We need an open-front cassette for 300 mm (12-inch) wafers mounted on film frames, 13 frames to a cassette. Operators carry it between mounter, dicing saw and die bonder, where a gripper draws the frames out of the front and returns them.

1. Volume is 1,500 a year. This is a middle-priced product: cost matters, after reliable handling.
2. Frames are to SEMI G74: 400 mm outside, 380 mm over the flats, 1.5 mm thick, with a ring 15 mm wide at the flats. Thirteen with wafers weigh 55 N. Only the steel ring may be touched.
3. Frame pitch is 10 mm. The lowest frame lies 35 mm above the feet of the port's pins, within 1.5 mm when full. The gripper needs at least 5 mm of free height in each slot.
4. The port has three fixed, round-ended pins, 12 mm across and 13 mm high. Two stand 115 mm either side of centre, 80 mm in front of the wafers' axis; one stands on centre, 120 mm behind it. They suit 90° grooves to SEMI E57, apex 14.5 mm above the feet. A cassette set down 3 mm off must settle by itself.
5. Frames must be held whenever the cassette is off the port and free whenever it is on, without operator action. The port offers no power or drive.
6. A held frame may slide forward 10 mm at most. A full cassette must survive 3 g knocks forward and backward.
7. On a bench, frames go in and out by hand, without tools.
8. It is carried with two hands; the handles together take 270 N.
9. In store it fits 430 x 430 mm, 225 mm high, and stacks two high when full.
10. Empty mass is 3.5 kg or less.
11. It works in cleanroom air at 15 to 40 °C, is washed in deionised water or wiped with isopropanol, drains by itself and uses no grease. The body needs a point for an earth lead.
12. The rear carries a 35 x 8 mm identity tag.

**Design reasoning**

**Thirteen frames between two sides**

The frames weigh 55 N. With the 34 N I am allowed for the cassette, the operator lifts about 90 N, so 270 N on the handles is about three times the weight. I take 135 N per handle and 68 N per handle leg. At 3 g the frames push forward or backward with 165 N.

Each frame lies by its flats on a pair of ribs. Groove bottoms 382 mm apart give 1 mm of play each side, and a 3.5 mm wall behind them makes the body 389 mm wide. Slots 6 mm high leave ribs 4 mm thick. They stand 6.5 mm from the wall, so a frame pushed hard to one side still has 4.5 mm of support on the other. At most 6.5 mm of the 15 mm ring is covered, so no rib comes near the wafer. The ribs end 57 mm behind the wafers' axis. The frame's weight acts at that axis, so I leave the side open behind them and save mass.

Moulded conductive plastic would be lighter. But 1,500 sets a year would have to pay for large tools, and steel frames would rub on soft ribs. An extruded side has the slots for nothing, but it will not hold their pitch closely enough over 120 mm, so I would mill them anyway. I mill the sides from 6061-T6 plate, with slots open at the ends and mouths flared by 1.2 mm.

At the rear, two uprights 11 mm wide meet the frames' rear flats. They belong to one 4 mm frame, laser-cut and screwed to the rear bar and the sides. I estimate about 100 MPa in it at 3 g, against a yield of 240 MPa; that needs a test.

**Standing on three pins**

Cutting the port's grooves into the floor itself would need a plate about 20 mm thick, nearly 5 kg before pocketing. A 4 mm floor with three separate blocks weighs about 1 kg plus the blocks. Each block is 50 x 40 x 16.5 mm with a radial 90° groove. Its mouth is 23 mm wide, so a 12 mm pin can be 5.5 mm off sideways and still enter whole. Along the groove, the front pins' centres lie 4.9 mm inside the block's outer end.

On the port the rails hang 2 mm above the plane of the pins' feet. I estimate that a full load flexes the floor 1.0 mm at the rear pin and sinks the rails' rear ends by about 1.2 mm. They stay clear, but not by much.

**Letting a pin open the lock**

A hand-worked bar across the front would hold the frames, but the brief rules out operator action. The only thing that changes on the port is that pins push up from below, so one pin must open the lock.

A toothed comb in the right side suits this: one tooth per slot, dropped to lock and lifted level with the ribs to open. Its place is decided by the frame's round edge. On the line from the wafers' axis through the front right pin, the comb would meet the side 128 mm forward, and a frame would slide about 47 mm before touching a tooth. I put the comb 88 mm forward. The teeth's rear corners are then at 83.3 mm and the frame's edge at that width is at 76.8 mm, which leaves 6.5 mm of slide, or 8.9 mm with the frame pushed left. It cannot come further back, because the front handle block ends 1 mm behind the comb's guide slot.

The pin stands 70 mm inside the side's ribs, so a plunger cannot reach the comb. A cranked lever under the floor can. Its pivot is 81 mm from the pin and 141 mm from the comb's foot, a ratio of 1.74. Off the port the lever's tip rests on the rail; on the port it rises and lifts the comb 5.1 mm. Locked, each 3.9 mm tooth leaves 0.9 mm below it and 1.2 mm above, both less than a frame's thickness. On the port the lever stops in a slotted groove block and its own seat becomes the third groove. The comb's foot stops under the floor's edge, so floor flex cannot lift a tooth above its rib.

The comb weighs about 0.2 N, too little to trust against friction, so a spring adds 1.5 N locked and 2.8 N open. Opening takes about (2.8 + 0.2) x 1.74 = 5.2 N at the pin, plus a little for the lever. An empty cassette of 42 N puts 42 x 120/200 / 2 = 12.6 N there, so it opens by its own weight.

For bench use, each tooth has a ramp under its front: a frame pushed in lifts the comb, which drops behind it. To take one out, a fingertip lifts the comb's foot through a 14 x 16 mm opening in the rail.

**Lifting and stacking**

Fixed handles on the sides would have 20 mm each within the 430 mm limit, too little for gloved fingers and a rod. Fixed on top and rising to 225 mm, they would run into the lowest frames of a stacked cassette. So they fold. Each is an 8 mm stainless rod on posts 100 mm apart. At 135 N the grip sees 135 x 100/4 / 50.3 = 67 MPa, against a yield of 205 MPa. Sprung balls hold the handles upright or folded.

The posts stand 1.5 mm higher than the underside of the next floor, so the floor has C-shaped cut-outs for posts and handles. A key also reaches the post screws through them. The load goes from post to a block under the top, then through an M3 screw into the side. That screw sees about 68 x 23/6.5 = 241 N, against about 205 x 5.03 = 1,030 N at yield.

**Making and assembling it**

At this volume nearly everything is milled 6061. Structural pieces are anodised; groove blocks, lever, bracket and comb are hard anodised, and the sliding ones get PTFE because grease is barred. Posts are turned from 303, handles bent from 304, springs coiled. Dowels, balls, screws, washers and the nut are bought.

The groove blocks and the pinned lever go under the floor first. The comb slides into the right side, then both sides are screwed to the floor. Handle blocks and the comb's spring follow, then the top with its two cross bars. Handles are pinned to their posts. With the cassette on its head, balls, springs and post screws go in from below. The rear frame and tag plate close it.

**Check against the brief**

The model does not yet have the changes called for in points 5 and 10: it still has the lock that one frame can hold up, and the full floor and top. Nor does it show the shaped tooth corners, the block against reversed setting-down, the hard anodising, the PTFE or the bare earth contacts.

1. Volume: the processes suit 1,500 a year. Cost: not costed; the milled pieces have to be priced before release.
2. Contact on the ring only: met, 6.5 mm at most.
3. Pitch and height: 10 mm and 35 mm, met unloaded. The sink of about 1.2 mm when full is an estimate, to be tested. Free height is 6 mm loaded; lever play may leave 5.5 mm when nearly empty, to be tested.
4. Port fit: the grooves accept a 3 mm error. Sliding home against friction is to be tested.
5. Automatic lock: missed if a frame is left short of home under a tooth, because it holds the whole comb up, and all thirteen can then slide out while being carried. Before release the lock must be changed so that such a frame frees no other and is held itself. A stiff comb cannot do this, for 0.6 mm of lift already leaves 1.5 mm under every tooth; teeth that drop singly, and a hold on a frame lying under one, have still to be worked out. With every frame home, met on the forces above.
6. Slide: met, about 9.4 mm at worst with the comb's own play, though the frame then stands 6 mm out of the front. 3 g: to be tested. Frames meet the teeth at about 22°, close to the friction angle, so one may wedge. The push on the sides, up to 165/tan 22° = 408 N before friction, and the blow after the free slide must be worked out before release, and the teeth's rear corners shaped to suit.
7. Bench use by hand: provided; the feel is to be tested.
8. Handles: met by calculation at 270 N in all, with 67 MPa in the rods and 241 N on each block's side screw.
9. Size: met, 392 x 391 mm and 201 mm high folded, or 406 mm wide with handles folded outward. Stacking: met, with handles folded inward only; a quarter of the upper cassette's 97 N at the end of the strip above a side's window gives 24 x 133/106 = 30 MPa, against 240 MPa.
10. Mass: missed, 4.3 kg. The full floor and top weigh 1.0 and 0.8 kg. Windows would lighten them, but the floor already flexes; I chose stiffness. Still, 4.3 - 3.5 = 0.8 kg must come out before release, and the body's stiffness and the 1.2 mm sink must then be worked out again.
11. Temperature: met; the body grows 0.2 mm over 25 K against 2 mm of total frame play. Draining: screws close the spring bores of the four handle posts below, so a 1.5 mm cross hole just above each screw's end lets the water out. The floor and the comb's slot are open; washing is to be tested. Anodised aluminium, stainless steel, PTFE and polycarbonate stand brief contact with water and isopropanol. Cleanroom air: not shown; particles from the comb, lever and hinges have to be counted. Earthing: there is an M4 screw on top, but the other screws' heads would bear on anodised faces, which insulate. So under the earth screw, and at one screw's seat and thread in each joint, the metal must be masked before anodising and left bare; the path through the body is to be tested. The anodised ribs insulate the frames themselves; I must ask the buyer whether these need earthing too.
12. Tag: met, 39 x 9 mm free.

Nothing stops someone setting the cassette on the port the wrong way round. That stays open: before release the floor needs a block underneath that lands on a pin when the cassette is reversed and keeps it from sitting down.

design.py (build123d, millimetres) builds the pieces and their assembly, and ends with product, the parts list, where each made piece names the folder of its shop programs. Its other words: bodies: what moves as one, the first standing still; joins: how the copies of a body hold; joints: a tree, each at 0 in the pose drawn; holds_by: the pair that keeps a setting, or hand, or load; stops: copies that meet at the end of a range; followers: pushed along until they touch; springs: their two ends; order: each copy with the way it comes from, and how far; show: about six seconds of the product at work; carries: the load of its use; yearly: how many are made in a year; spec: the ratings, loads, sizes and flows of such a product.

FILE: design.py
"""Cassette for thirteen 300 mm film frames, with a frame lock that the load port's pin opens."""
from math import asin, atan2, cos, degrees, hypot, radians, sin, sqrt, tan

from build123d import *


# Body. The wafers' axis is x = y = 0.
WIDTH, HEIGHT = 389, 183
FRONT, REAR = -193, 190  # REAR stops the rear flat of a SEMI G74 frame
HALF = WIDTH / 2

# Screws
CLEAR = {2.5: 2.9, 3: 3.4, 4: 4.5}
THREAD_PITCH = {2.5: 0.45, 3: 0.5, 4: 0.7}
SINK = 2.24  # ISO 10642 head, in diameters

# Sides. Frame slots for SEMI G74 film frames 300: bottoms 382 apart.
SIDE_T, WALL = 10, 3.5
SLOTS, PITCH, FIRST_SLOT, SLOT_W = 13, 10, 33, 6
SHELVES = [FIRST_SLOT + k * PITCH for k in range(SLOTS)]
LEAD_IN, FLARE = 6, 1.2
RAIL_H, WEB_T, WEB_TOP = 3.2, 6, 14.5
STEP_W, STEP_H = 2, 4  # the rail stacks inside the lip of the cassette below
LIP_T, DECK = 1.5, 182
LEDGE_Z, LEDGE_TOP = 168.5, 172
RIBS_TOP = FIRST_SLOT + SLOTS * PITCH
WINDOW_Y, SILL, WINDOW_R = 57, 23, 3.5
NOTCH_Y, NOTCH_W, NOTCH_R = 3, 12, 1.6
NICK_YS, NICK_W, NICK_DEPTH = (-181, 178), 4, 1.5
RELEASE_W, RELEASE_H, RELEASE_DEPTH = 14, 16, 4.5  # in the right rail: a fingertip lifts the comb here, and the T-slot drains
INNER, RIB_TIP = HALF - WALL, HALF - SIDE_T

# Bottom plate
FLOOR_Z, FLOOR_T, FLOOR_HALF, FLOOR_REAR = 17.5, 4, 190.5, 133
GROOVE_PLAY = 0.25  # for rolled plate; it lies under the floor, on which the sides bear down on the port
RECESS_Y, RECESS_HALF, RECESS_MOUTH, RECESS_R = -113, 133, 182, 3.5
C_IN, C_TONGUE, C_OUT, C_HALF, C_TONGUE_HALF = 130, 156, 181, 66.5, 41  # room for the folded handles below
C_RADII = (18, 6.5, 10, 39)
FLOOR_SCREW_YS, FLOOR_TAP = (-115, 65), 7

# Top plate and cross bars
TOP_Z, TOP_T, TOP_PLAY = 178.5, 2, 0.15
BAR, BAR_EDGE = 10, 0.5
BAR_GROOVE = 5  # takes the top plate's edge
BAR_SCREW_IN, BAR_SCREW_Z, BAR_TAP = 4, 176, 7.5
TONGUE_W, TONGUE_R, TONGUE_GAP = 24, 3.5, 32  # the top plate's tongue is screwed down on the rear bar
TONGUE_SCREWS = [(s * 7.5, REAR - 6) for s in (-1, 1)]
EARTH_AT, WASHER_T, NUT_FLATS, NUT_T = (-179, 55.5), 0.8, 7, 3.2  # earthing screw

# Rear frame and tag plate
FRAME_T, FRAME_R = 4, 6
FRAME_RAIL_Z, FRAME_RAIL_H, FRAME_HEAD = 21, 9, 173
UPRIGHT_X, UPRIGHT_W = 29, 11
FRAME_SCREW_XS, FRAME_TAP = (-170, -UPRIGHT_X, UPRIGHT_X, 170), 6
LEG_SCREW_Z = 9
TAG_W, TAG_T, TAG_SCREW_X, TAG_BORE, TAG_BORE_DEPTH = 55, 4, 22.5, 6, 2
TAG_Z = FRAME_RAIL_Z + FRAME_RAIL_H / 2
TAG_SCREWS = [(s * TAG_SCREW_X, TAG_Z) for s in (-1, 1)]
FRAME_SCREWS = [(x, BAR_SCREW_Z) for x in FRAME_SCREW_XS] + [(s * (HALF - WEB_T / 2), LEG_SCREW_Z) for s in (-1, 1)]

# Kinematic coupling, SEMI E57 (FOUP base): pins 12 x 13 at (+-115, -80) and (0, 120), 90 degree grooves.
PORT_Z = -2  # the pins' feet; the rails stay clear of the deck when a full load flexes the floor and sinks them by 1.2
PIN_X, PIN_Y = 115, -80
APEX_Z, RELIEF_Z, RELIEF_W = PORT_Z + 14.5, PORT_Z + 13.5, 6
RAY = degrees(atan2(PIN_Y, PIN_X))
V_L, V_W, V_H, V_CORNER = 50, 40, 16.5, 1.5
V_FRONT_R, V_REAR_R = 120, 108
V_SCREWS, V_TAP = [(15, -10), (-15, 10)], 7

# Lock lever and bracket. On the port the lever lies level, and its seat is the third groove.
LEVER_W, LEVER_T, LEVER_TOP, LEVER_TAIL = 12.5, 6, APEX_Z + 0.5, 4
LEVER_SLOT, BRACKET_SLOT = LEVER_W + 0.12, LEVER_W + 0.6  # the V-block alone guides the lever, with 0.05 of play once coated
PIVOT_R, PIVOT_Z = 59, LEVER_TOP - LEVER_T / 2
SEAT_FROM, SEAT_TO = 35, 92
ARM_Y, ARM_W, NECK_X, NECK_R, TIP_W, TIP_X = -89.5, 15, 168, 8, 6, 187.5
NOSE_X, NOSE_RISE = RIB_TIP - 1, 1.5  # the tip is stepped where it lies on the rail
BRACKET_L, BRACKET_W, BRACKET_H, BRACKET_WEB = 15, 30, 10.5, 4
BRACKET_SCREWS = [(6.5, -10), (6.5, 10)]
PIN_D, PIN_EDGE, PIN_TIGHT, PIN_RUN = 3, 0.3, 2.98, 3.1  # ISO 2338 dowels, pressed into reamed cheeks

# Lock comb. Its heights are those when open; it stands locked, STROKE lower. Its back runs in a T-slot behind the slot bottoms.
COMB_Y, CHANNEL_W, CHANNEL_END, CHANNEL_R = -88, 10, 4.5, 3
T_SLOT_W, T_SLOT_T, T_SLOT_END, T_SLOT_R = 14, 2, 10, 6.5
EASE_L, EASE_DEPTH = 5, 0.5  # the slot bottoms slope into the T-slot, so that a frame's corner rides out of it
COMB_PLAY, WING_Z, HEAD_Z, COMB_TOP = 0.15, 24, 167.5, 174
WING_BEVEL = 30  # degrees; takes the wings' edges down to the foot of those slopes
TOOTH_SUNK = 0.1  # the foot stops under the floor's edge, so the floor's flex cannot lift a tooth above its rib
TOOTH_GAP = SLOT_W + TOOTH_SUNK  # open, no tooth stands in a slot; locked, each leaves 0.9 under it and 1.2 over it
RAMP_L, RAMP_H = 6, 2  # under a tooth's front only: a frame going in lifts the locked comb, one coming out meets a square face
COMB_BACK = INNER + T_SLOT_T - COMB_PLAY
COMB_T, SPINE_T = COMB_BACK - RIB_TIP - COMB_PLAY, T_SLOT_T - 2 * COMB_PLAY
COMB_W, WING_W = CHANNEL_W - 4 * COMB_PLAY, T_SLOT_W - 2 * COMB_PLAY  # the wings guide, so no tooth catches on a rib
SPRING_X, SPRING_BORE, SPRING_POCKET, SPRING_SEAT = 188, 4.7, 4.5, 1
VENT_D, VENT_Z = 1.5, 170  # drains the spring's pocket
COMB_SPRING = {"wire": 0.4, "outer": 4.5, "active_coils": 12, "free_length": 20.5}

# Off the port the lever's tip lies on the rail, and the comb on the tip.
RAY_COS, RAY_SIN = cos(radians(RAY)), sin(radians(RAY))
TIP_REACH = TIP_X * RAY_COS + (COMB_Y - TIP_W / 2) * RAY_SIN - PIVOT_R
FOOT_REACH = (COMB_BACK - COMB_T) * RAY_COS + (COMB_Y + TIP_W / 2) * RAY_SIN - PIVOT_R
SWING = degrees(asin((LEVER_TOP - LEVER_T + NOSE_RISE - RAIL_H) / TIP_REACH))
STROKE = FOOT_REACH * tan(radians(SWING))
SPRING_Z = COMB_TOP - SPRING_POCKET - STROKE
COMB_SPRING["fitted_length"] = round(TOP_Z + SPRING_SEAT - SPRING_Z, 2)

# Folding handles. A sprung ball in a dimple of each heel holds them upright; past the heel's round it holds them folded.
HANDLE_X, HANDLE_Y, HANDLE_SPAN, HANDLE_RISE, ROD, BEND_R = 168, -15, 100, 31, 8, 14
HINGE_Z, HEEL, HEEL_R, DIMPLE, HINGE_PIN_L = 197, 4, 3, 2.2, 14
POST_D, POST_H, POST_EDGE, POST_SLOT, POST_SLOT_DEPTH = 15, 20.5, 0.5, 8.4, 8.7
POST_Z = TOP_Z + TOP_T
POST_TAP, POST_BORE, BALL = 6, 3.3, 3
BLOCK_L, BLOCK_W, BLOCK_T, BLOCK_PLAY = 30, 29, 9.5, 0.2
BLOCK_SCREW_Y, BLOCK_SCREW_Z, POST_SCREW_L = 10, 172, 16
DETENT_Z = TOP_Z - BLOCK_T + POST_SCREW_L
BALL_Z = HINGE_Z - HEEL + DIMPLE / 2 - BALL / sqrt(2)
DETENT_SPRING = {"wire": 0.45, "outer": 3, "active_coils": 6, "free_length": 7.2,
                 "fitted_length": round(BALL_Z - BALL / 2 - DETENT_Z, 2)}
SLOT_DROP = HINGE_Z - (POST_Z + POST_H - POST_SLOT_DEPTH)
FOLD = 90 + degrees(atan2(SLOT_DROP, POST_D / 2) - asin(ROD / 2 / hypot(SLOT_DROP, POST_D / 2)))
POST_YS = [HANDLE_Y + s * HANDLE_SPAN / 2 for s in (-1, 1)]
POSTS = [(s * HANDLE_X, y) for s in (-1, 1) for y in POST_YS]

# Screws through each side: (y, z)
TOP_SCREWS = [(FRONT + BAR_SCREW_IN, BAR_SCREW_Z), (POST_YS[0] - BLOCK_SCREW_Y, BLOCK_SCREW_Z),
              (POST_YS[1] + BLOCK_SCREW_Y, BLOCK_SCREW_Z), (REAR - BAR_SCREW_IN, BAR_SCREW_Z)]
FLOOR_SCREWS = [(y, FLOOR_Z + FLOOR_T / 2) for y in FLOOR_SCREW_YS]

# Lengthwise grooves of a side besides the slots: from z, to z, thickness left
GROOVES = [(RAIL_H, WEB_TOP, WEB_T), (FLOOR_Z - GROOVE_PLAY, FLOOR_Z + FLOOR_T, HALF - FLOOR_HALF),
           (RIBS_TOP, LEDGE_Z, WALL), (LEDGE_TOP, HEIGHT, WALL), (DECK, HEIGHT, LIP_T)]

STANDING = (Align.CENTER, Align.CENTER, Align.MIN)
HANGING = (Align.CENTER, Align.CENTER, Align.MAX)


def span(xs, ys, zs):
    """A box between two values of each coordinate."""
    with BuildPart() as box:
        with Locations([tuple(sum(ends) / 2 for ends in (xs, ys, zs))]):
            Box(*(abs(b - a) for a, b in (xs, ys, zs)))
    return box.part


def outline(*corners):
    """A face through corners (x, y) or (x, y, radius), anticlockwise."""
    with BuildSketch() as face:
        Polygon(*(c[:2] for c in corners), align=None)
        for x, y, radius in (c for c in corners if len(c) == 3):
            fillet(face.vertices().sort_by_distance((x, y))[0], radius)
    return face.sketch


def side_outline():
    return outline((FRONT, 0), (REAR, 0), (REAR, SILL), (WINDOW_Y, SILL, WINDOW_R), (WINDOW_Y, LEDGE_Z, WINDOW_R),
                   (REAR, LEDGE_Z), (REAR, HEIGHT), (FRONT, HEIGHT))


def make_left_side():
    """Lies on its outer face: x to the rear, y up, z into the cassette."""
    with BuildPart() as side:
        with BuildSketch():
            add(side_outline())
            with Locations((NOTCH_Y, 0)):
                RectangleRounded(NOTCH_W, 2 * STEP_H, NOTCH_R, mode=Mode.SUBTRACT)
        extrude(amount=SIDE_T)
        for low, high, left in GROOVES:
            add(span((FRONT, REAR), (low, high), (left, SIDE_T)), mode=Mode.SUBTRACT)
        add(span((FRONT, REAR), (0, STEP_H), (0, STEP_W)), mode=Mode.SUBTRACT)
        for x, flare in ((FRONT, FLARE), (FRONT + LEAD_IN, 0), (REAR, 0)):
            with BuildSketch(Plane.YZ.offset(x)):
                with Locations((SLOT_W / 2, SIDE_T)):
                    Rectangle(SLOT_W + 2 * flare, 2 * (SIDE_T - WALL + flare))
        slot = loft(ruled=True, mode=Mode.PRIVATE)
        with Locations([(0, z) for z in SHELVES]):
            add(slot, mode=Mode.SUBTRACT)
        with Locations([(y, LEDGE_TOP, WALL) for y in POST_YS]):  # seats of the handle blocks
            Box(BLOCK_L + 2 * BLOCK_PLAY, 2 * (LEDGE_TOP - LEDGE_Z), SIDE_T, align=STANDING, mode=Mode.SUBTRACT)
        with Locations([(y, LEDGE_TOP, SIDE_T) for y in NICK_YS]):
            Box(NICK_W, 2 * (LEDGE_TOP - LEDGE_Z), NICK_DEPTH, align=HANGING, mode=Mode.SUBTRACT)
        with Locations(TOP_SCREWS):
            Hole(CLEAR[3] / 2)
        with Locations(FLOOR_SCREWS):
            Hole(CLEAR[2.5] / 2)
        with Locations(Location((REAR, LEG_SCREW_Z, WEB_T / 2), (0, 90, 0))):
            Hole(3 / 2, FRAME_TAP)
    return side.part


def make_right_side():
    """The left side's mirror image (x to the front), with the comb's channel."""
    ease = [(T_SLOT_W / 2, -EASE_DEPTH), (T_SLOT_W / 2 + EASE_L, 0)]
    with BuildPart() as side:
        add(make_left_side().mirror(Plane.YZ))
        with BuildSketch(Plane.XY.offset(WALL - T_SLOT_T)):
            with Locations((-COMB_Y, HEIGHT)):
                RectangleRounded(CHANNEL_W, 2 * (HEIGHT - CHANNEL_END), CHANNEL_R)
        extrude(amount=SIDE_T, mode=Mode.SUBTRACT)
        with BuildSketch(Plane.XY.offset(WALL - T_SLOT_T)):
            with Locations((-COMB_Y, HEIGHT)):
                RectangleRounded(T_SLOT_W, 2 * (HEIGHT - T_SLOT_END), T_SLOT_R)
        extrude(amount=T_SLOT_T, mode=Mode.SUBTRACT)
        # The front handle block's seat runs out into the channel
        add(span((-POST_YS[0], -COMB_Y), (LEDGE_Z, LEDGE_TOP), (WALL, SIDE_T)), mode=Mode.SUBTRACT)
        with BuildSketch():
            with Locations((-COMB_Y, 0)):
                RectangleRounded(RELEASE_W, 2 * RELEASE_H, CHANNEL_R)
        extrude(amount=RELEASE_DEPTH, mode=Mode.SUBTRACT)
        with BuildSketch(*(Plane.XZ.offset(-z) for z in SHELVES)):
            with Locations((-COMB_Y, WALL)):
                Polygon(*ease, *((-x, z) for x, z in ease[::-1]), align=None)
        extrude(amount=-SLOT_W, mode=Mode.SUBTRACT)
    return side.part


def on_ray(angle, radius, z=FLOOR_Z):
    """A place on a line from the wafers' axis, with x pointing outward."""
    return Rot(0, 0, angle) * Pos(radius, 0, z)


V_PLACES = [on_ray(90, V_REAR_R), on_ray(180 - RAY, V_FRONT_R), on_ray(RAY, V_FRONT_R)]
FLOOR_HOLES = [tuple((place * Pos(*at)).position)[:2] for place, holes in
               [*((place, V_SCREWS) for place in V_PLACES), (on_ray(RAY, PIVOT_R), BRACKET_SCREWS)] for at in holes]


def floor_outline():
    half = list(zip((C_TONGUE, C_OUT, C_OUT, C_IN), (C_TONGUE_HALF, C_TONGUE_HALF, C_HALF, C_HALF), C_RADII))
    cut_out = outline(*((x, HANDLE_Y + y, r) for x, y, r in half), *((x, HANDLE_Y - y, r) for x, y, r in half[::-1]))
    with BuildSketch() as floor:
        add(outline((FLOOR_HALF, FRONT), (FLOOR_HALF, FLOOR_REAR), (-FLOOR_HALF, FLOOR_REAR), (-FLOOR_HALF, FRONT),
                    (-RECESS_MOUTH, FRONT), (-RECESS_HALF, RECESS_Y, RECESS_R),
                    (RECESS_HALF, RECESS_Y, RECESS_R), (RECESS_MOUTH, FRONT)))
        add([cut_out, cut_out.mirror(Plane.YZ)], mode=Mode.SUBTRACT)
    return floor.sketch


def make_bottom_plate():
    with BuildPart() as plate:
        extrude(floor_outline(), FLOOR_T)
        with Locations([(x, y, FLOOR_T) for x, y in FLOOR_HOLES]):
            CounterSinkHole(CLEAR[3] / 2, 3 * SINK / 2, counter_sink_angle=90)
        with Locations([Location((s * FLOOR_HALF, y, FLOOR_T / 2), (0, s * 90, 0)) for s in (-1, 1) for y in FLOOR_SCREW_YS]):
            Hole(2.5 / 2, FLOOR_TAP)
    return plate.part


def top_outline():
    inset = BAR - BAR_GROOVE + TOP_PLAY
    edge = [(INNER - TOP_PLAY, FRONT + inset), (INNER - TOP_PLAY, REAR - inset),
            (TONGUE_W / 2, REAR - inset, TONGUE_R), (TONGUE_W / 2, REAR - TOP_PLAY)]
    return outline(*edge, *((-x, *rest) for x, *rest in edge[::-1]))


def make_top_plate():
    with BuildPart() as plate:
        extrude(top_outline(), TOP_T)
        with Locations(TONGUE_SCREWS):
            Hole(CLEAR[3] / 2)
        with Locations(POSTS):
            Hole(CLEAR[4] / 2)
        with Locations(EARTH_AT):
            Hole(4 / 2)
        with Locations((SPRING_X, COMB_Y)):  # the cone centres the comb's spring as the top comes down
            Cone(SPRING_BORE / 2 + SPRING_SEAT, SPRING_BORE / 2, SPRING_SEAT, align=STANDING, mode=Mode.SUBTRACT)
    return plate.part


def make_front_bar():
    """The outer face is y = 0, the underside z = 0."""
    groove_z = TOP_Z - LEDGE_TOP
    with BuildPart() as bar:
        add(span((-INNER, INNER), (0, BAR), (0, BAR)))
        chamfer(bar.edges().filter_by(Axis.X).group_by(Axis.Y)[0].sort_by(Axis.Z)[-1], BAR_EDGE)
        add(span((-INNER, INNER), (BAR - BAR_GROOVE, BAR), (groove_z, groove_z + TOP_T + GROOVE_PLAY)), mode=Mode.SUBTRACT)
        with Locations([Location((s * INNER, BAR_SCREW_IN, BAR_SCREW_Z - LEDGE_TOP), (0, s * 90, 0)) for s in (-1, 1)]):
            Hole(3 / 2, BAR_TAP)
    return bar.part


def make_rear_bar():
    with BuildPart() as bar:
        add(make_front_bar())
        with Locations([Location((x, 0, BAR_SCREW_Z - LEDGE_TOP), (90, 0, 0)) for x in FRAME_SCREW_XS]):
            Hole(3 / 2, FRAME_TAP)
        add(span((-TONGUE_GAP / 2, TONGUE_GAP / 2), (0, BAR), (TOP_Z - LEDGE_TOP, BAR)), mode=Mode.SUBTRACT)
        with Locations([(x, REAR - y) for x, y in TONGUE_SCREWS]):
            Hole(3 / 2)
    return bar.part


def make_rear_frame():
    """Lies on its rear face: y up, z to the front."""
    sill = FRAME_RAIL_Z + FRAME_RAIL_H
    near, far = UPRIGHT_X - UPRIGHT_W / 2, UPRIGHT_X + UPRIGHT_W / 2
    with BuildPart() as frame:
        with BuildSketch():
            with Locations((0, (STEP_H + DECK) / 2)):
                Rectangle(WIDTH, DECK - STEP_H)
            RectangleRounded(2 * RIB_TIP, 2 * FRAME_RAIL_Z, FRAME_R, mode=Mode.SUBTRACT)
            for left, right in ((-RIB_TIP, -far), (-near, near), (far, RIB_TIP)):
                with Locations(((left + right) / 2, (sill + FRAME_HEAD) / 2)):
                    RectangleRounded(right - left, FRAME_HEAD - sill, FRAME_R, mode=Mode.SUBTRACT)
        extrude(amount=FRAME_T)
        with Locations(FRAME_SCREWS):
            Hole(CLEAR[3] / 2)
        with Locations(TAG_SCREWS):
            Hole(3 / 2)
    return frame.part


def make_tag_plate():
    """Clear pad behind the uprights for the cassette's identity tag."""
    with BuildPart() as plate:
        Box(TAG_W, FRAME_RAIL_H, TAG_T, align=HANGING)
        with GridLocations(2 * TAG_SCREW_X, 0, 2, 1):
            CounterBoreHole(CLEAR[3] / 2, TAG_BORE / 2, TAG_BORE_DEPTH)
    return plate.part


def make_v_block():
    """Hangs under z = 0, the groove along x."""
    apex = APEX_Z - FLOOR_Z
    flank = [(apex + V_H, -V_H), (RELIEF_W / 2, apex - RELIEF_W / 2), (RELIEF_W / 2, RELIEF_Z - FLOOR_Z)]
    with BuildPart() as block:
        with BuildSketch():
            RectangleRounded(V_L, V_W, V_CORNER)
        extrude(amount=-V_H)
        with BuildSketch(Plane.YZ):
            Polygon(*flank, *((-y, z) for y, z in flank[::-1]), align=None)
        extrude(amount=V_L / 2, both=True, mode=Mode.SUBTRACT)
        with Locations(V_SCREWS):
            Hole(3 / 2, V_TAP)
    return block.part


def make_slotted_v_block():
    """Its slot guides the lever, and the slot's floor is the lever's upper stop."""
    with BuildPart() as block:
        add(make_v_block())
        with Locations((0, 0, LEVER_TOP - FLOOR_Z)):
            Box(V_L, LEVER_SLOT, V_H, align=HANGING, mode=Mode.SUBTRACT)
    return block.part


def make_lever_bracket():
    """Hangs under z = 0, the pivot under the origin."""
    with BuildPart() as bracket:
        with Locations((BRACKET_L / 2 - LEVER_TAIL, 0)):
            Box(BRACKET_L, BRACKET_W, BRACKET_H, align=HANGING)
            with Locations((0, 0, -BRACKET_WEB)):
                Box(BRACKET_L, BRACKET_SLOT, BRACKET_H, align=HANGING, mode=Mode.SUBTRACT)
        with Locations(BRACKET_SCREWS):
            Hole(3 / 2)
        with Locations(Location((0, 0, PIVOT_Z - FLOOR_Z), (90, 0, 0))):
            Hole(PIN_TIGHT / 2)
    return bracket.part


def arm(x, y):
    """A place in the cassette's plan, in the lever's own axes."""
    return x * RAY_COS + y * RAY_SIN - PIVOT_R, y * RAY_COS - x * RAY_SIN


def lever_outline():
    """The shank runs along x from the pivot; the arm turns off square to the side."""
    def edge(s):
        wide, narrow = ARM_Y + s * ARM_W / 2, COMB_Y + s * TIP_W / 2
        knee = (wide - s * LEVER_W / 2 * RAY_COS) / RAY_SIN - PIVOT_R
        return [(-LEVER_TAIL, s * LEVER_W / 2), (knee, s * LEVER_W / 2, NECK_R / 2),
                arm(NECK_X - abs(wide - narrow), wide), (*arm(NECK_X, narrow), NECK_R), arm(TIP_X, narrow)]

    return outline(*edge(-1), *edge(1)[::-1])


def make_lock_lever():
    mouth = 2 * (APEX_Z - LEVER_TOP + LEVER_T)
    seat = Plane.XY.offset(-LEVER_T / 2) * Pos((SEAT_FROM + SEAT_TO) / 2, 0)
    with BuildPart() as lever:
        extrude(lever_outline(), LEVER_T / 2, both=True)
        with BuildSketch(seat):
            SlotCenterToCenter(SEAT_TO - SEAT_FROM, RELIEF_W)
        extrude(amount=RELIEF_Z - LEVER_TOP + LEVER_T, mode=Mode.SUBTRACT)
        chamfer(lever.faces().sort_by(Axis.Z)[0].inner_wires()[0].edges(), (mouth - RELIEF_W) / 2)
        with Locations(Location((*arm(NOSE_X, COMB_Y), -LEVER_T / 2), (0, 0, -RAY))):
            Box(TIP_W, ARM_W, NOSE_RISE, align=(Align.MIN, Align.CENTER, Align.MIN), mode=Mode.SUBTRACT)
        with Locations(Plane.XZ):
            Hole(PIN_RUN / 2, LEVER_W)
    return lever.part


def comb_outline():
    edge = [(COMB_W / 2, LEVER_TOP), (COMB_W / 2, WING_Z - (WING_W - COMB_W) / 2, 4), (WING_W / 2, WING_Z), (WING_W / 2, COMB_TOP)]
    return outline(*edge, *((-x, *rest) for x, *rest in edge[::-1]))


def make_lock_comb():
    """Lies on its back: x to the front, y is the height when open, the teeth point along z."""
    half, bevel = COMB_W / 2, EASE_DEPTH / tan(radians(WING_BEVEL))
    gap = [(-half, 0), (half, 0), (half, TOOTH_GAP + RAMP_H), (half - RAMP_L, TOOTH_GAP), (-half, TOOTH_GAP)]
    with BuildPart() as comb:
        extrude(comb_outline(), SPINE_T)
        with BuildSketch(Plane.XZ):
            with Locations([(s * WING_W / 2, SPINE_T) for s in (-1, 1)]):
                Polygon((-bevel, 0), (0, -EASE_DEPTH), (bevel, 0), align=None)
        extrude(amount=-COMB_TOP, mode=Mode.SUBTRACT)
        with BuildSketch():
            with Locations((0, (LEVER_TOP + COMB_TOP) / 2)):
                Rectangle(COMB_W, COMB_TOP - LEVER_TOP)
            with Locations([(0, z - TOOTH_SUNK) for z in SHELVES]):
                Polygon(*gap, align=None, mode=Mode.SUBTRACT)
        extrude(amount=COMB_T)
        for heights in ((FLOOR_Z, FIRST_SLOT), (RIBS_TOP - TOOTH_SUNK, HEAD_Z)):  # over the foot and under the head
            add(span((-half, half), heights, (SPINE_T, COMB_T)), mode=Mode.SUBTRACT)
        with Locations(Location((0, COMB_TOP, COMB_BACK - SPRING_X), (-90, 0, 0))):
            Hole(SPRING_BORE / 2, SPRING_POCKET)
        with Locations((0, VENT_Z, COMB_T)):
            Hole(VENT_D / 2, SPRING_BORE / 2)
    return comb.part


def make_handle():
    """The hinge is the x axis."""
    leg = HANDLE_SPAN / 2
    with BuildPart() as handle:
        with BuildLine(Plane.XZ):
            FilletPolyline((-leg, -HEEL), (-leg, HANDLE_RISE), (leg, HANDLE_RISE), (leg, -HEEL), radius=BEND_R)
        with BuildSketch(Plane((-leg, 0, -HEEL))):
            Circle(ROD / 2)
        sweep()
        fillet(handle.edges().group_by(Axis.Z)[0], HEEL_R)
        with Locations([(s * leg, 0, -HEEL) for s in (-1, 1)]):
            Cone(DIMPLE / 2, 0, DIMPLE / 2, align=STANDING, mode=Mode.SUBTRACT)
        with Locations(Plane.YZ):
            Hole(PIN_RUN / 2)
    return handle.part


def make_handle_post():
    """The slot runs along x."""
    with BuildPart() as post:
        Cylinder(POST_D / 2, POST_H, align=STANDING)
        chamfer(post.edges().filter_by(GeomType.CIRCLE), POST_EDGE)
        Hole(POST_BORE / 2)
        Hole(4 / 2, POST_TAP)
        with Locations((0, 0, POST_H)):
            Box(POST_D, POST_SLOT, POST_SLOT_DEPTH, align=HANGING, mode=Mode.SUBTRACT)
        with Locations(Location((0, 0, DETENT_Z - POST_Z + VENT_D / 2), (90, 0, 0))):  # drains the spring's bore
            Hole(VENT_D / 2)
        with Locations(Location((0, 0, HINGE_Z - POST_Z), (90, 0, 0))):
            Hole(PIN_TIGHT / 2)
    return post.part


def make_handle_block():
    """Hangs under z = 0 round the post's axis; tapped twice, so that it serves at each corner."""
    end = INNER - HANDLE_X
    with BuildPart() as block:
        with Locations((end - BLOCK_W / 2, 0)):
            Box(BLOCK_W, BLOCK_L, BLOCK_T, align=HANGING)
        with Locations(Location((0, 0, -BLOCK_T), (180, 0, 0))):
            CounterSinkHole(CLEAR[4] / 2, 4 * SINK / 2, counter_sink_angle=90)
        with Locations([Location((end, s * BLOCK_SCREW_Y, BLOCK_SCREW_Z - TOP_Z), (0, 90, 0)) for s in (-1, 1)]):
            Hole(3 / 2, BAR_TAP)
    return block.part


def make_ring(outside, bore, height):
    with BuildPart() as ring:
        Cylinder(outside / 2, height, align=STANDING)
        Hole(bore / 2)
    return ring.part


def make_spring(outer, wire, fitted_length, **_):
    return make_ring(outer, outer - 2 * wire, fitted_length)


def make_comb_spring():
    return make_spring(**COMB_SPRING)


def make_detent_spring():
    return make_spring(**DETENT_SPRING)


def make_screw(head, d, length):
    """Hexagon socket screws: button (ISO 7380), sunk (ISO 10642) and cap (ISO 4762)."""
    top = {"button": 0.55 * d, "cap": d}.get(head, 0)
    key = 3 if head == "cap" else {2.5: 1.5, 3: 2, 4: 2.5}[d]
    with BuildPart() as screw:
        Cylinder(d / 2, length, align=HANGING)
        if head == "button":
            with BuildSketch(Plane.XZ):
                with BuildLine():
                    rim = Polyline((0.45 * d, top), (0, top), (0, 0), (0.95 * d, 0), (0.95 * d, 0.08 * d))
                    RadiusArc(rim @ 0, rim @ 1, d)
                make_face()
            revolve()
        elif head == "sunk":
            Cone(d / 2, d * SINK / 2, d * (SINK - 1) / 2, align=HANGING)
        elif head == "cap":
            Cylinder(0.875 * d, top, align=STANDING)
        with BuildSketch(Plane.XY.offset(top)):
            RegularPolygon(key / 2, 6, major_radius=False)
        extrude(amount=-0.4 * d, mode=Mode.SUBTRACT)
    return screw.part


def make_pin(length):
    with BuildPart() as pin:
        Cylinder(PIN_D / 2, length, align=STANDING)
        chamfer(pin.edges().filter_by(GeomType.CIRCLE), PIN_EDGE)
    return pin.part


def make_nut():
    with BuildPart() as nut:
        with BuildSketch():
            RegularPolygon(NUT_FLATS / 2, 6, major_radius=False)
        extrude(amount=NUT_T)
        Hole(4 / 2)
    return nut.part


def make_ball():
    with BuildPart() as ball:
        Sphere(BALL / 2)
    return ball.part


PIVOT = on_ray(RAY, PIVOT_R, PIVOT_Z)

if __name__ == "__main__":
    v_block, handle, post, block = make_v_block(), make_handle(), make_handle_post(), make_handle_block()
    assembly = Compound(children=[
        Location((0, 0, FLOOR_Z)) * make_bottom_plate(),  # Bottom plate-1
        Location((-HALF, 0, 0), (90, 90, 0)) * make_left_side(),  # Left side-1
        Location((HALF, 0, 0), (90, -90, 0)) * make_right_side(),  # Right side-1
        Location((0, 0, TOP_Z)) * make_top_plate(),  # Top plate-1
        Location((0, FRONT, LEDGE_TOP)) * make_front_bar(),  # Front bar-1
        Location((0, REAR, LEDGE_TOP), (0, 0, 180)) * make_rear_bar(),  # Rear bar-1
        Location((0, REAR + FRAME_T, 0), (90, 0, 0)) * make_rear_frame(),  # Rear frame-1
        Location((0, REAR + FRAME_T + TAG_T, TAG_Z), (-90, 0, 0)) * make_tag_plate(),  # Tag plate-1
        *[place * v_block for place in V_PLACES[:2]],  # V-block
        V_PLACES[2] * make_slotted_v_block(),  # Slotted V-block-1
        on_ray(RAY, PIVOT_R) * make_lever_bracket(),  # Lever bracket-1
        PIVOT * Rot(0, SWING, 0) * make_lock_lever(),  # Lock lever-1
        PIVOT * Location((0, BRACKET_W / 2, 0), (90, 0, 0)) * make_pin(BRACKET_W),  # Lever pin-1
        Location((COMB_BACK, COMB_Y, -STROKE), (90, -90, 0)) * make_lock_comb(),  # Lock comb-1
        Location((SPRING_X, COMB_Y, SPRING_Z)) * make_comb_spring(),  # Comb spring-1
        *[Location((x, y, TOP_Z), (0, 0, 180 * (x < 0))) * block for x, y in POSTS],  # Handle block
        *[Location((x, y, POST_Z)) * post for x, y in POSTS],  # Handle post
        *[Location((x, y, DETENT_Z)) * make_detent_spring() for x, y in POSTS],  # Detent spring
        *[Location((x, y, BALL_Z)) * make_ball() for x, y in POSTS],  # Detent ball
        *[Location((s * HANDLE_X, HANDLE_Y, HINGE_Z), (0, 0, 90)) * handle for s in (-1, 1)],  # Handle
        *[Location((x, y + HINGE_PIN_L / 2, HINGE_Z), (90, 0, 0)) * make_pin(HINGE_PIN_L) for x, y in POSTS],  # Hinge pin
        *[Location((x, y, TOP_Z - BLOCK_T), (180, 0, 0)) * make_screw("sunk", 4, POST_SCREW_L) for x, y in POSTS],  # Post screw
        *[Location((s * HALF, y, z), (0, s * 90, 0)) * make_screw("button", 3, 10) for s in (-1, 1) for y, z in TOP_SCREWS],  # Side screw
        *[Location((s * HALF, y, z), (0, s * 90, 0)) * make_screw("button", 2.5, 10) for s in (-1, 1) for y, z in FLOOR_SCREWS],  # Floor screw
        *[Location((x, y, FLOOR_Z + FLOOR_T)) * make_screw("sunk", 3, 10) for x, y in FLOOR_HOLES],  # Block screw
        *[Location((x, REAR + FRAME_T, z), (-90, 0, 0)) * make_screw("button", 3, 8) for x, z in FRAME_SCREWS],  # Frame screw
        *[Location((x, REAR + FRAME_T + TAG_T - TAG_BORE_DEPTH, z), (-90, 0, 0)) * make_screw("button", 3, 6) for x, z in TAG_SCREWS],  # Tag screw
        *[Location((x, y, POST_Z)) * make_screw("button", 3, 8) for x, y in TONGUE_SCREWS],  # Top screw
        *[Location((*EARTH_AT, POST_Z + k * WASHER_T)) * make_ring(9, 4.3, WASHER_T) for k in range(2)],  # Earth washer
        Location((*EARTH_AT, POST_Z + 2 * WASHER_T)) * make_screw("cap", 4, 8),  # Earth screw-1
        Location((*EARTH_AT, TOP_Z - NUT_T)) * make_nut(),  # Earth nut-1
    ])


def copies(name, last, first=1):
    return [f"{name}-{k}" for k in range(first, last + 1)]


def made(name, material="aluminium 6061-T6", finish="anodised aluminium"):
    return {name: {"folder": name.lower().replace(" ", "_").replace("-", "_"), "material": material, "finish": finish}}


def bought(name, size, finish="stainless steel"):
    return {name: {"bought": size, "material": "stainless steel 304", "finish": finish}}


def put(names, way, travel=25):
    return {"put": names, "from": list(way), "travel": travel}


ABOVE, BELOW, LEFT, RIGHT, AHEAD, BEHIND = (0, 0, 1), (0, 0, -1), (-1, 0, 0), (1, 0, 0), (0, -1, 0), (0, 1, 0)
LEVER_AXIS = [RAY_SIN, -RAY_COS, 0]
BALL_STROKE = hypot(HEEL - HEEL_R, ROD / 2 - HEEL_R) + HEEL_R + BALL / 2 - (HINGE_Z - BALL_Z)
DETENTS = [(k, f"Handle-{(k + 1) // 2}", x, y) for k, (x, y) in enumerate(POSTS, 1)]

product = {
    "name": "300 mm wafer frame cassette, 13 slots",
    "yearly": 1500,
    "pieces": {
        **made("Bottom plate"), **made("Left side"), **made("Right side"), **made("Top plate"), **made("Front bar"),
        **made("Rear bar"), **made("Rear frame"), **made("V-block"), **made("Slotted V-block"), **made("Lever bracket"),
        **made("Lock lever"), **made("Lock comb"), **made("Handle block"), **made("Tag plate", "PC", "clear"),
        **made("Handle", "stainless steel 304", "polished stainless steel"), **made("Handle post", "stainless steel 303", "polished stainless steel"),
        **made("Comb spring", "stainless steel 304", "stainless steel"), **made("Detent spring", "stainless steel 304", "stainless steel"),
        **bought("Lever pin", f"ISO2338 {PIN_D}x{BRACKET_W}"), **bought("Hinge pin", f"ISO2338 {PIN_D}x{HINGE_PIN_L}"), **bought("Detent ball", "BALL 3"),
        **bought("Post screw", "ISO10642 M4x16"), **bought("Block screw", "ISO10642 M3x10"), **bought("Top screw", "ISO7380 M3x8"),
        **bought("Side screw", "ISO7380 M3x10"), **bought("Floor screw", "ISO7380 M2.5x10"),
        **bought("Frame screw", "ISO7380 M3x8"), **bought("Tag screw", "ISO7380 M3x6"),
        **bought("Earth washer", "ISO7089 M4"), **bought("Earth nut", "ISO4032 M4"),
        **bought("Earth screw", "ISO4762 M4x8", "blackened steel"),  # black-oxide stainless
    },
    "bodies": {"frame": [], "lever": ["Lock lever-1"], "comb": ["Lock comb-1"], "left handle": ["Handle-1"], "right handle": ["Handle-2"],
               **{f"ball {k}": [f"Detent ball-{k}"] for k, *_ in DETENTS}},
    # Side, floor and post screws carry a dry locking patch on their threads
    "joins": [["Lever pin-1", "Lever bracket-1", "press"], *([f"Hinge pin-{k}", f"Handle post-{k}", "press"] for k, *_ in DETENTS)],
    "joints": [
        # The load port's front right pin drives the lever; the port is no part of the cassette.
        {"name": "unlock", "type": "hinge", "on": "frame", "moves": "lever", "at": list(PIVOT.position), "axis": LEVER_AXIS, "range": [0, SWING]},
        {"name": "comb", "type": "slide", "on": "frame", "moves": "comb", "at": [INNER, COMB_Y, HEIGHT / 2], "axis": ABOVE, "range": [0, STROKE]},
        *({"name": f"fold {hand}", "type": "hinge", "on": "frame", "moves": f"{hand} handle", "at": [s * HANDLE_X, HANDLE_Y, HINGE_Z],
           "axis": [0, -s, 0], "range": [-FOLD, FOLD], "holds_by": [f"Detent ball-{2 * k}", f"Handle-{k}"]}  # both balls hold
          for k, hand, s in ((1, "left", -1), (2, "right", 1))),
        *({"name": f"detent {k}", "type": "slide", "on": "frame", "moves": f"ball {k}", "at": [x, y, BALL_Z], "axis": BELOW, "range": [0, BALL_STROKE]}
          for k, _, x, y in DETENTS),
    ],
    "stops": [
        {"joint": "unlock", "at": 0, "between": ["Lock lever-1", "Right side-1"]},
        {"joint": "unlock", "at": SWING, "between": ["Lock lever-1", "Slotted V-block-1"]},
        {"joint": "comb", "at": STROKE, "between": ["Lock comb-1", "Bottom plate-1"]},
        *({"joint": f"fold {hand}", "at": at, "between": [f"Handle-{k}", f"Handle post-{2 * k}"]}
          for k, hand in ((1, "left"), (2, "right")) for at in (-FOLD, FOLD)),
    ],
    "followers": [{"joint": "comb", "between": ["Lock comb-1", "Lock lever-1"], "toward": -1},
                  *({"joint": f"detent {k}", "between": [f"Detent ball-{k}", rod], "toward": -1} for k, rod, *_ in DETENTS)],
    "springs": [{"copy": "Comb spring-1", "from": ["comb", [SPRING_X, COMB_Y, SPRING_Z]], "to": ["frame", [SPRING_X, COMB_Y, TOP_Z + SPRING_SEAT]]},
                *({"copy": f"Detent spring-{k}", "from": ["frame", [x, y, DETENT_Z]], "to": [f"ball {k}", [x, y, BALL_Z - BALL / 2]]}
                  for k, _, x, y in DETENTS)],
    "order": [
        {"put": ["Bottom plate-1"]},
        put([*copies("V-block", 2), "Slotted V-block-1"], BELOW),
        {"group": "lever", "steps": [{"put": ["Lever bracket-1"]}, put(["Lock lever-1"], BELOW), put(["Lever pin-1"], LEVER_AXIS, 35)]},
        put(["@lever"], BELOW),
        put(copies("Block screw", 8), ABOVE),
        {"group": "lock side", "steps": [{"put": ["Right side-1"]}, put(["Lock comb-1"], ABOVE, HEIGHT)]},
        put(["@lock side"], RIGHT), put(["Left side-1"], LEFT),
        put(copies("Floor screw", 2), LEFT), put(copies("Floor screw", 4, 3), RIGHT),
        put(copies("Handle block", 4), ABOVE), put(copies("Side screw", 3, 2), LEFT), put(copies("Side screw", 7, 6), RIGHT),
        put(["Comb spring-1"], ABOVE),
        {"group": "top", "steps": [
            {"put": ["Top plate-1"]}, put(["Front bar-1"], AHEAD), put(["Rear bar-1"], BEHIND), put(copies("Top screw", 2), ABOVE),
            put(["Earth washer-1"], ABOVE), put(["Earth washer-2"], ABOVE), put(["Earth screw-1"], ABOVE), put(["Earth nut-1"], BELOW)]},
        put(["@top"], ABOVE),
        put(["Side screw-1", "Side screw-4"], LEFT), put(["Side screw-5", "Side screw-8"], RIGHT),
        # A handle is pinned to its posts first and keeps them in line. With the cassette on its head, balls and springs
        # drop in through the screw holes, and the key reaches the screws through the floor's cut-outs.
        *(step for k in (1, 2) for step in (
            {"group": f"handle {k}", "steps": [{"put": [f"Handle-{k}"]}, put(copies("Handle post", 2 * k, 2 * k - 1), BELOW),
                                               put([f"Hinge pin-{2 * k - 1}"], AHEAD), put([f"Hinge pin-{2 * k}"], BEHIND)]},
            put([f"@handle {k}"], ABOVE))),
        put(copies("Detent ball", 4), BELOW, 30), put(copies("Detent spring", 4), BELOW), put(copies("Post screw", 4), BELOW),
        put(["Rear frame-1"], BEHIND), put(copies("Frame screw", 6), BEHIND),
        put(["Tag plate-1"], BEHIND), put(copies("Tag screw", 2), BEHIND),
    ],
    "show": [{"move": {"unlock": SWING}, "seconds": 1.5}, {"move": {"fold left": 90, "fold right": 90}, "seconds": 1.5},
             {"move": {"fold left": 0, "fold right": 0}, "seconds": 1.5}, {"move": {"unlock": 0}, "seconds": 1.5}],
    "carries": [{"on": ["Left side-1", "Right side-1"], "newtons": 55}],  # thirteen steel frames with wafers
    "spec": {
        "size": [392.3, 391, 232], "grams": 4300,  # over screw heads and raised handles
        "wafer": 300, "range_c": [15, 40], "watts": 0,
        # The three grooves are those of a FOUP's base; the open body is not a FOUP's shell.
        "mates": [["Left side-1", "frame slots 300"], ["Bottom plate-1", "FOUP base", [0, 0, PORT_Z], BELOW]],
        "loads": [{"on": f"Handle-{k}", "newtons": 135, "way": ABOVE, "at": [s * HANDLE_X, HANDLE_Y, HINGE_Z + HANDLE_RISE]}
                  for k, s in ((1, -1), (2, 1))],
    },
}
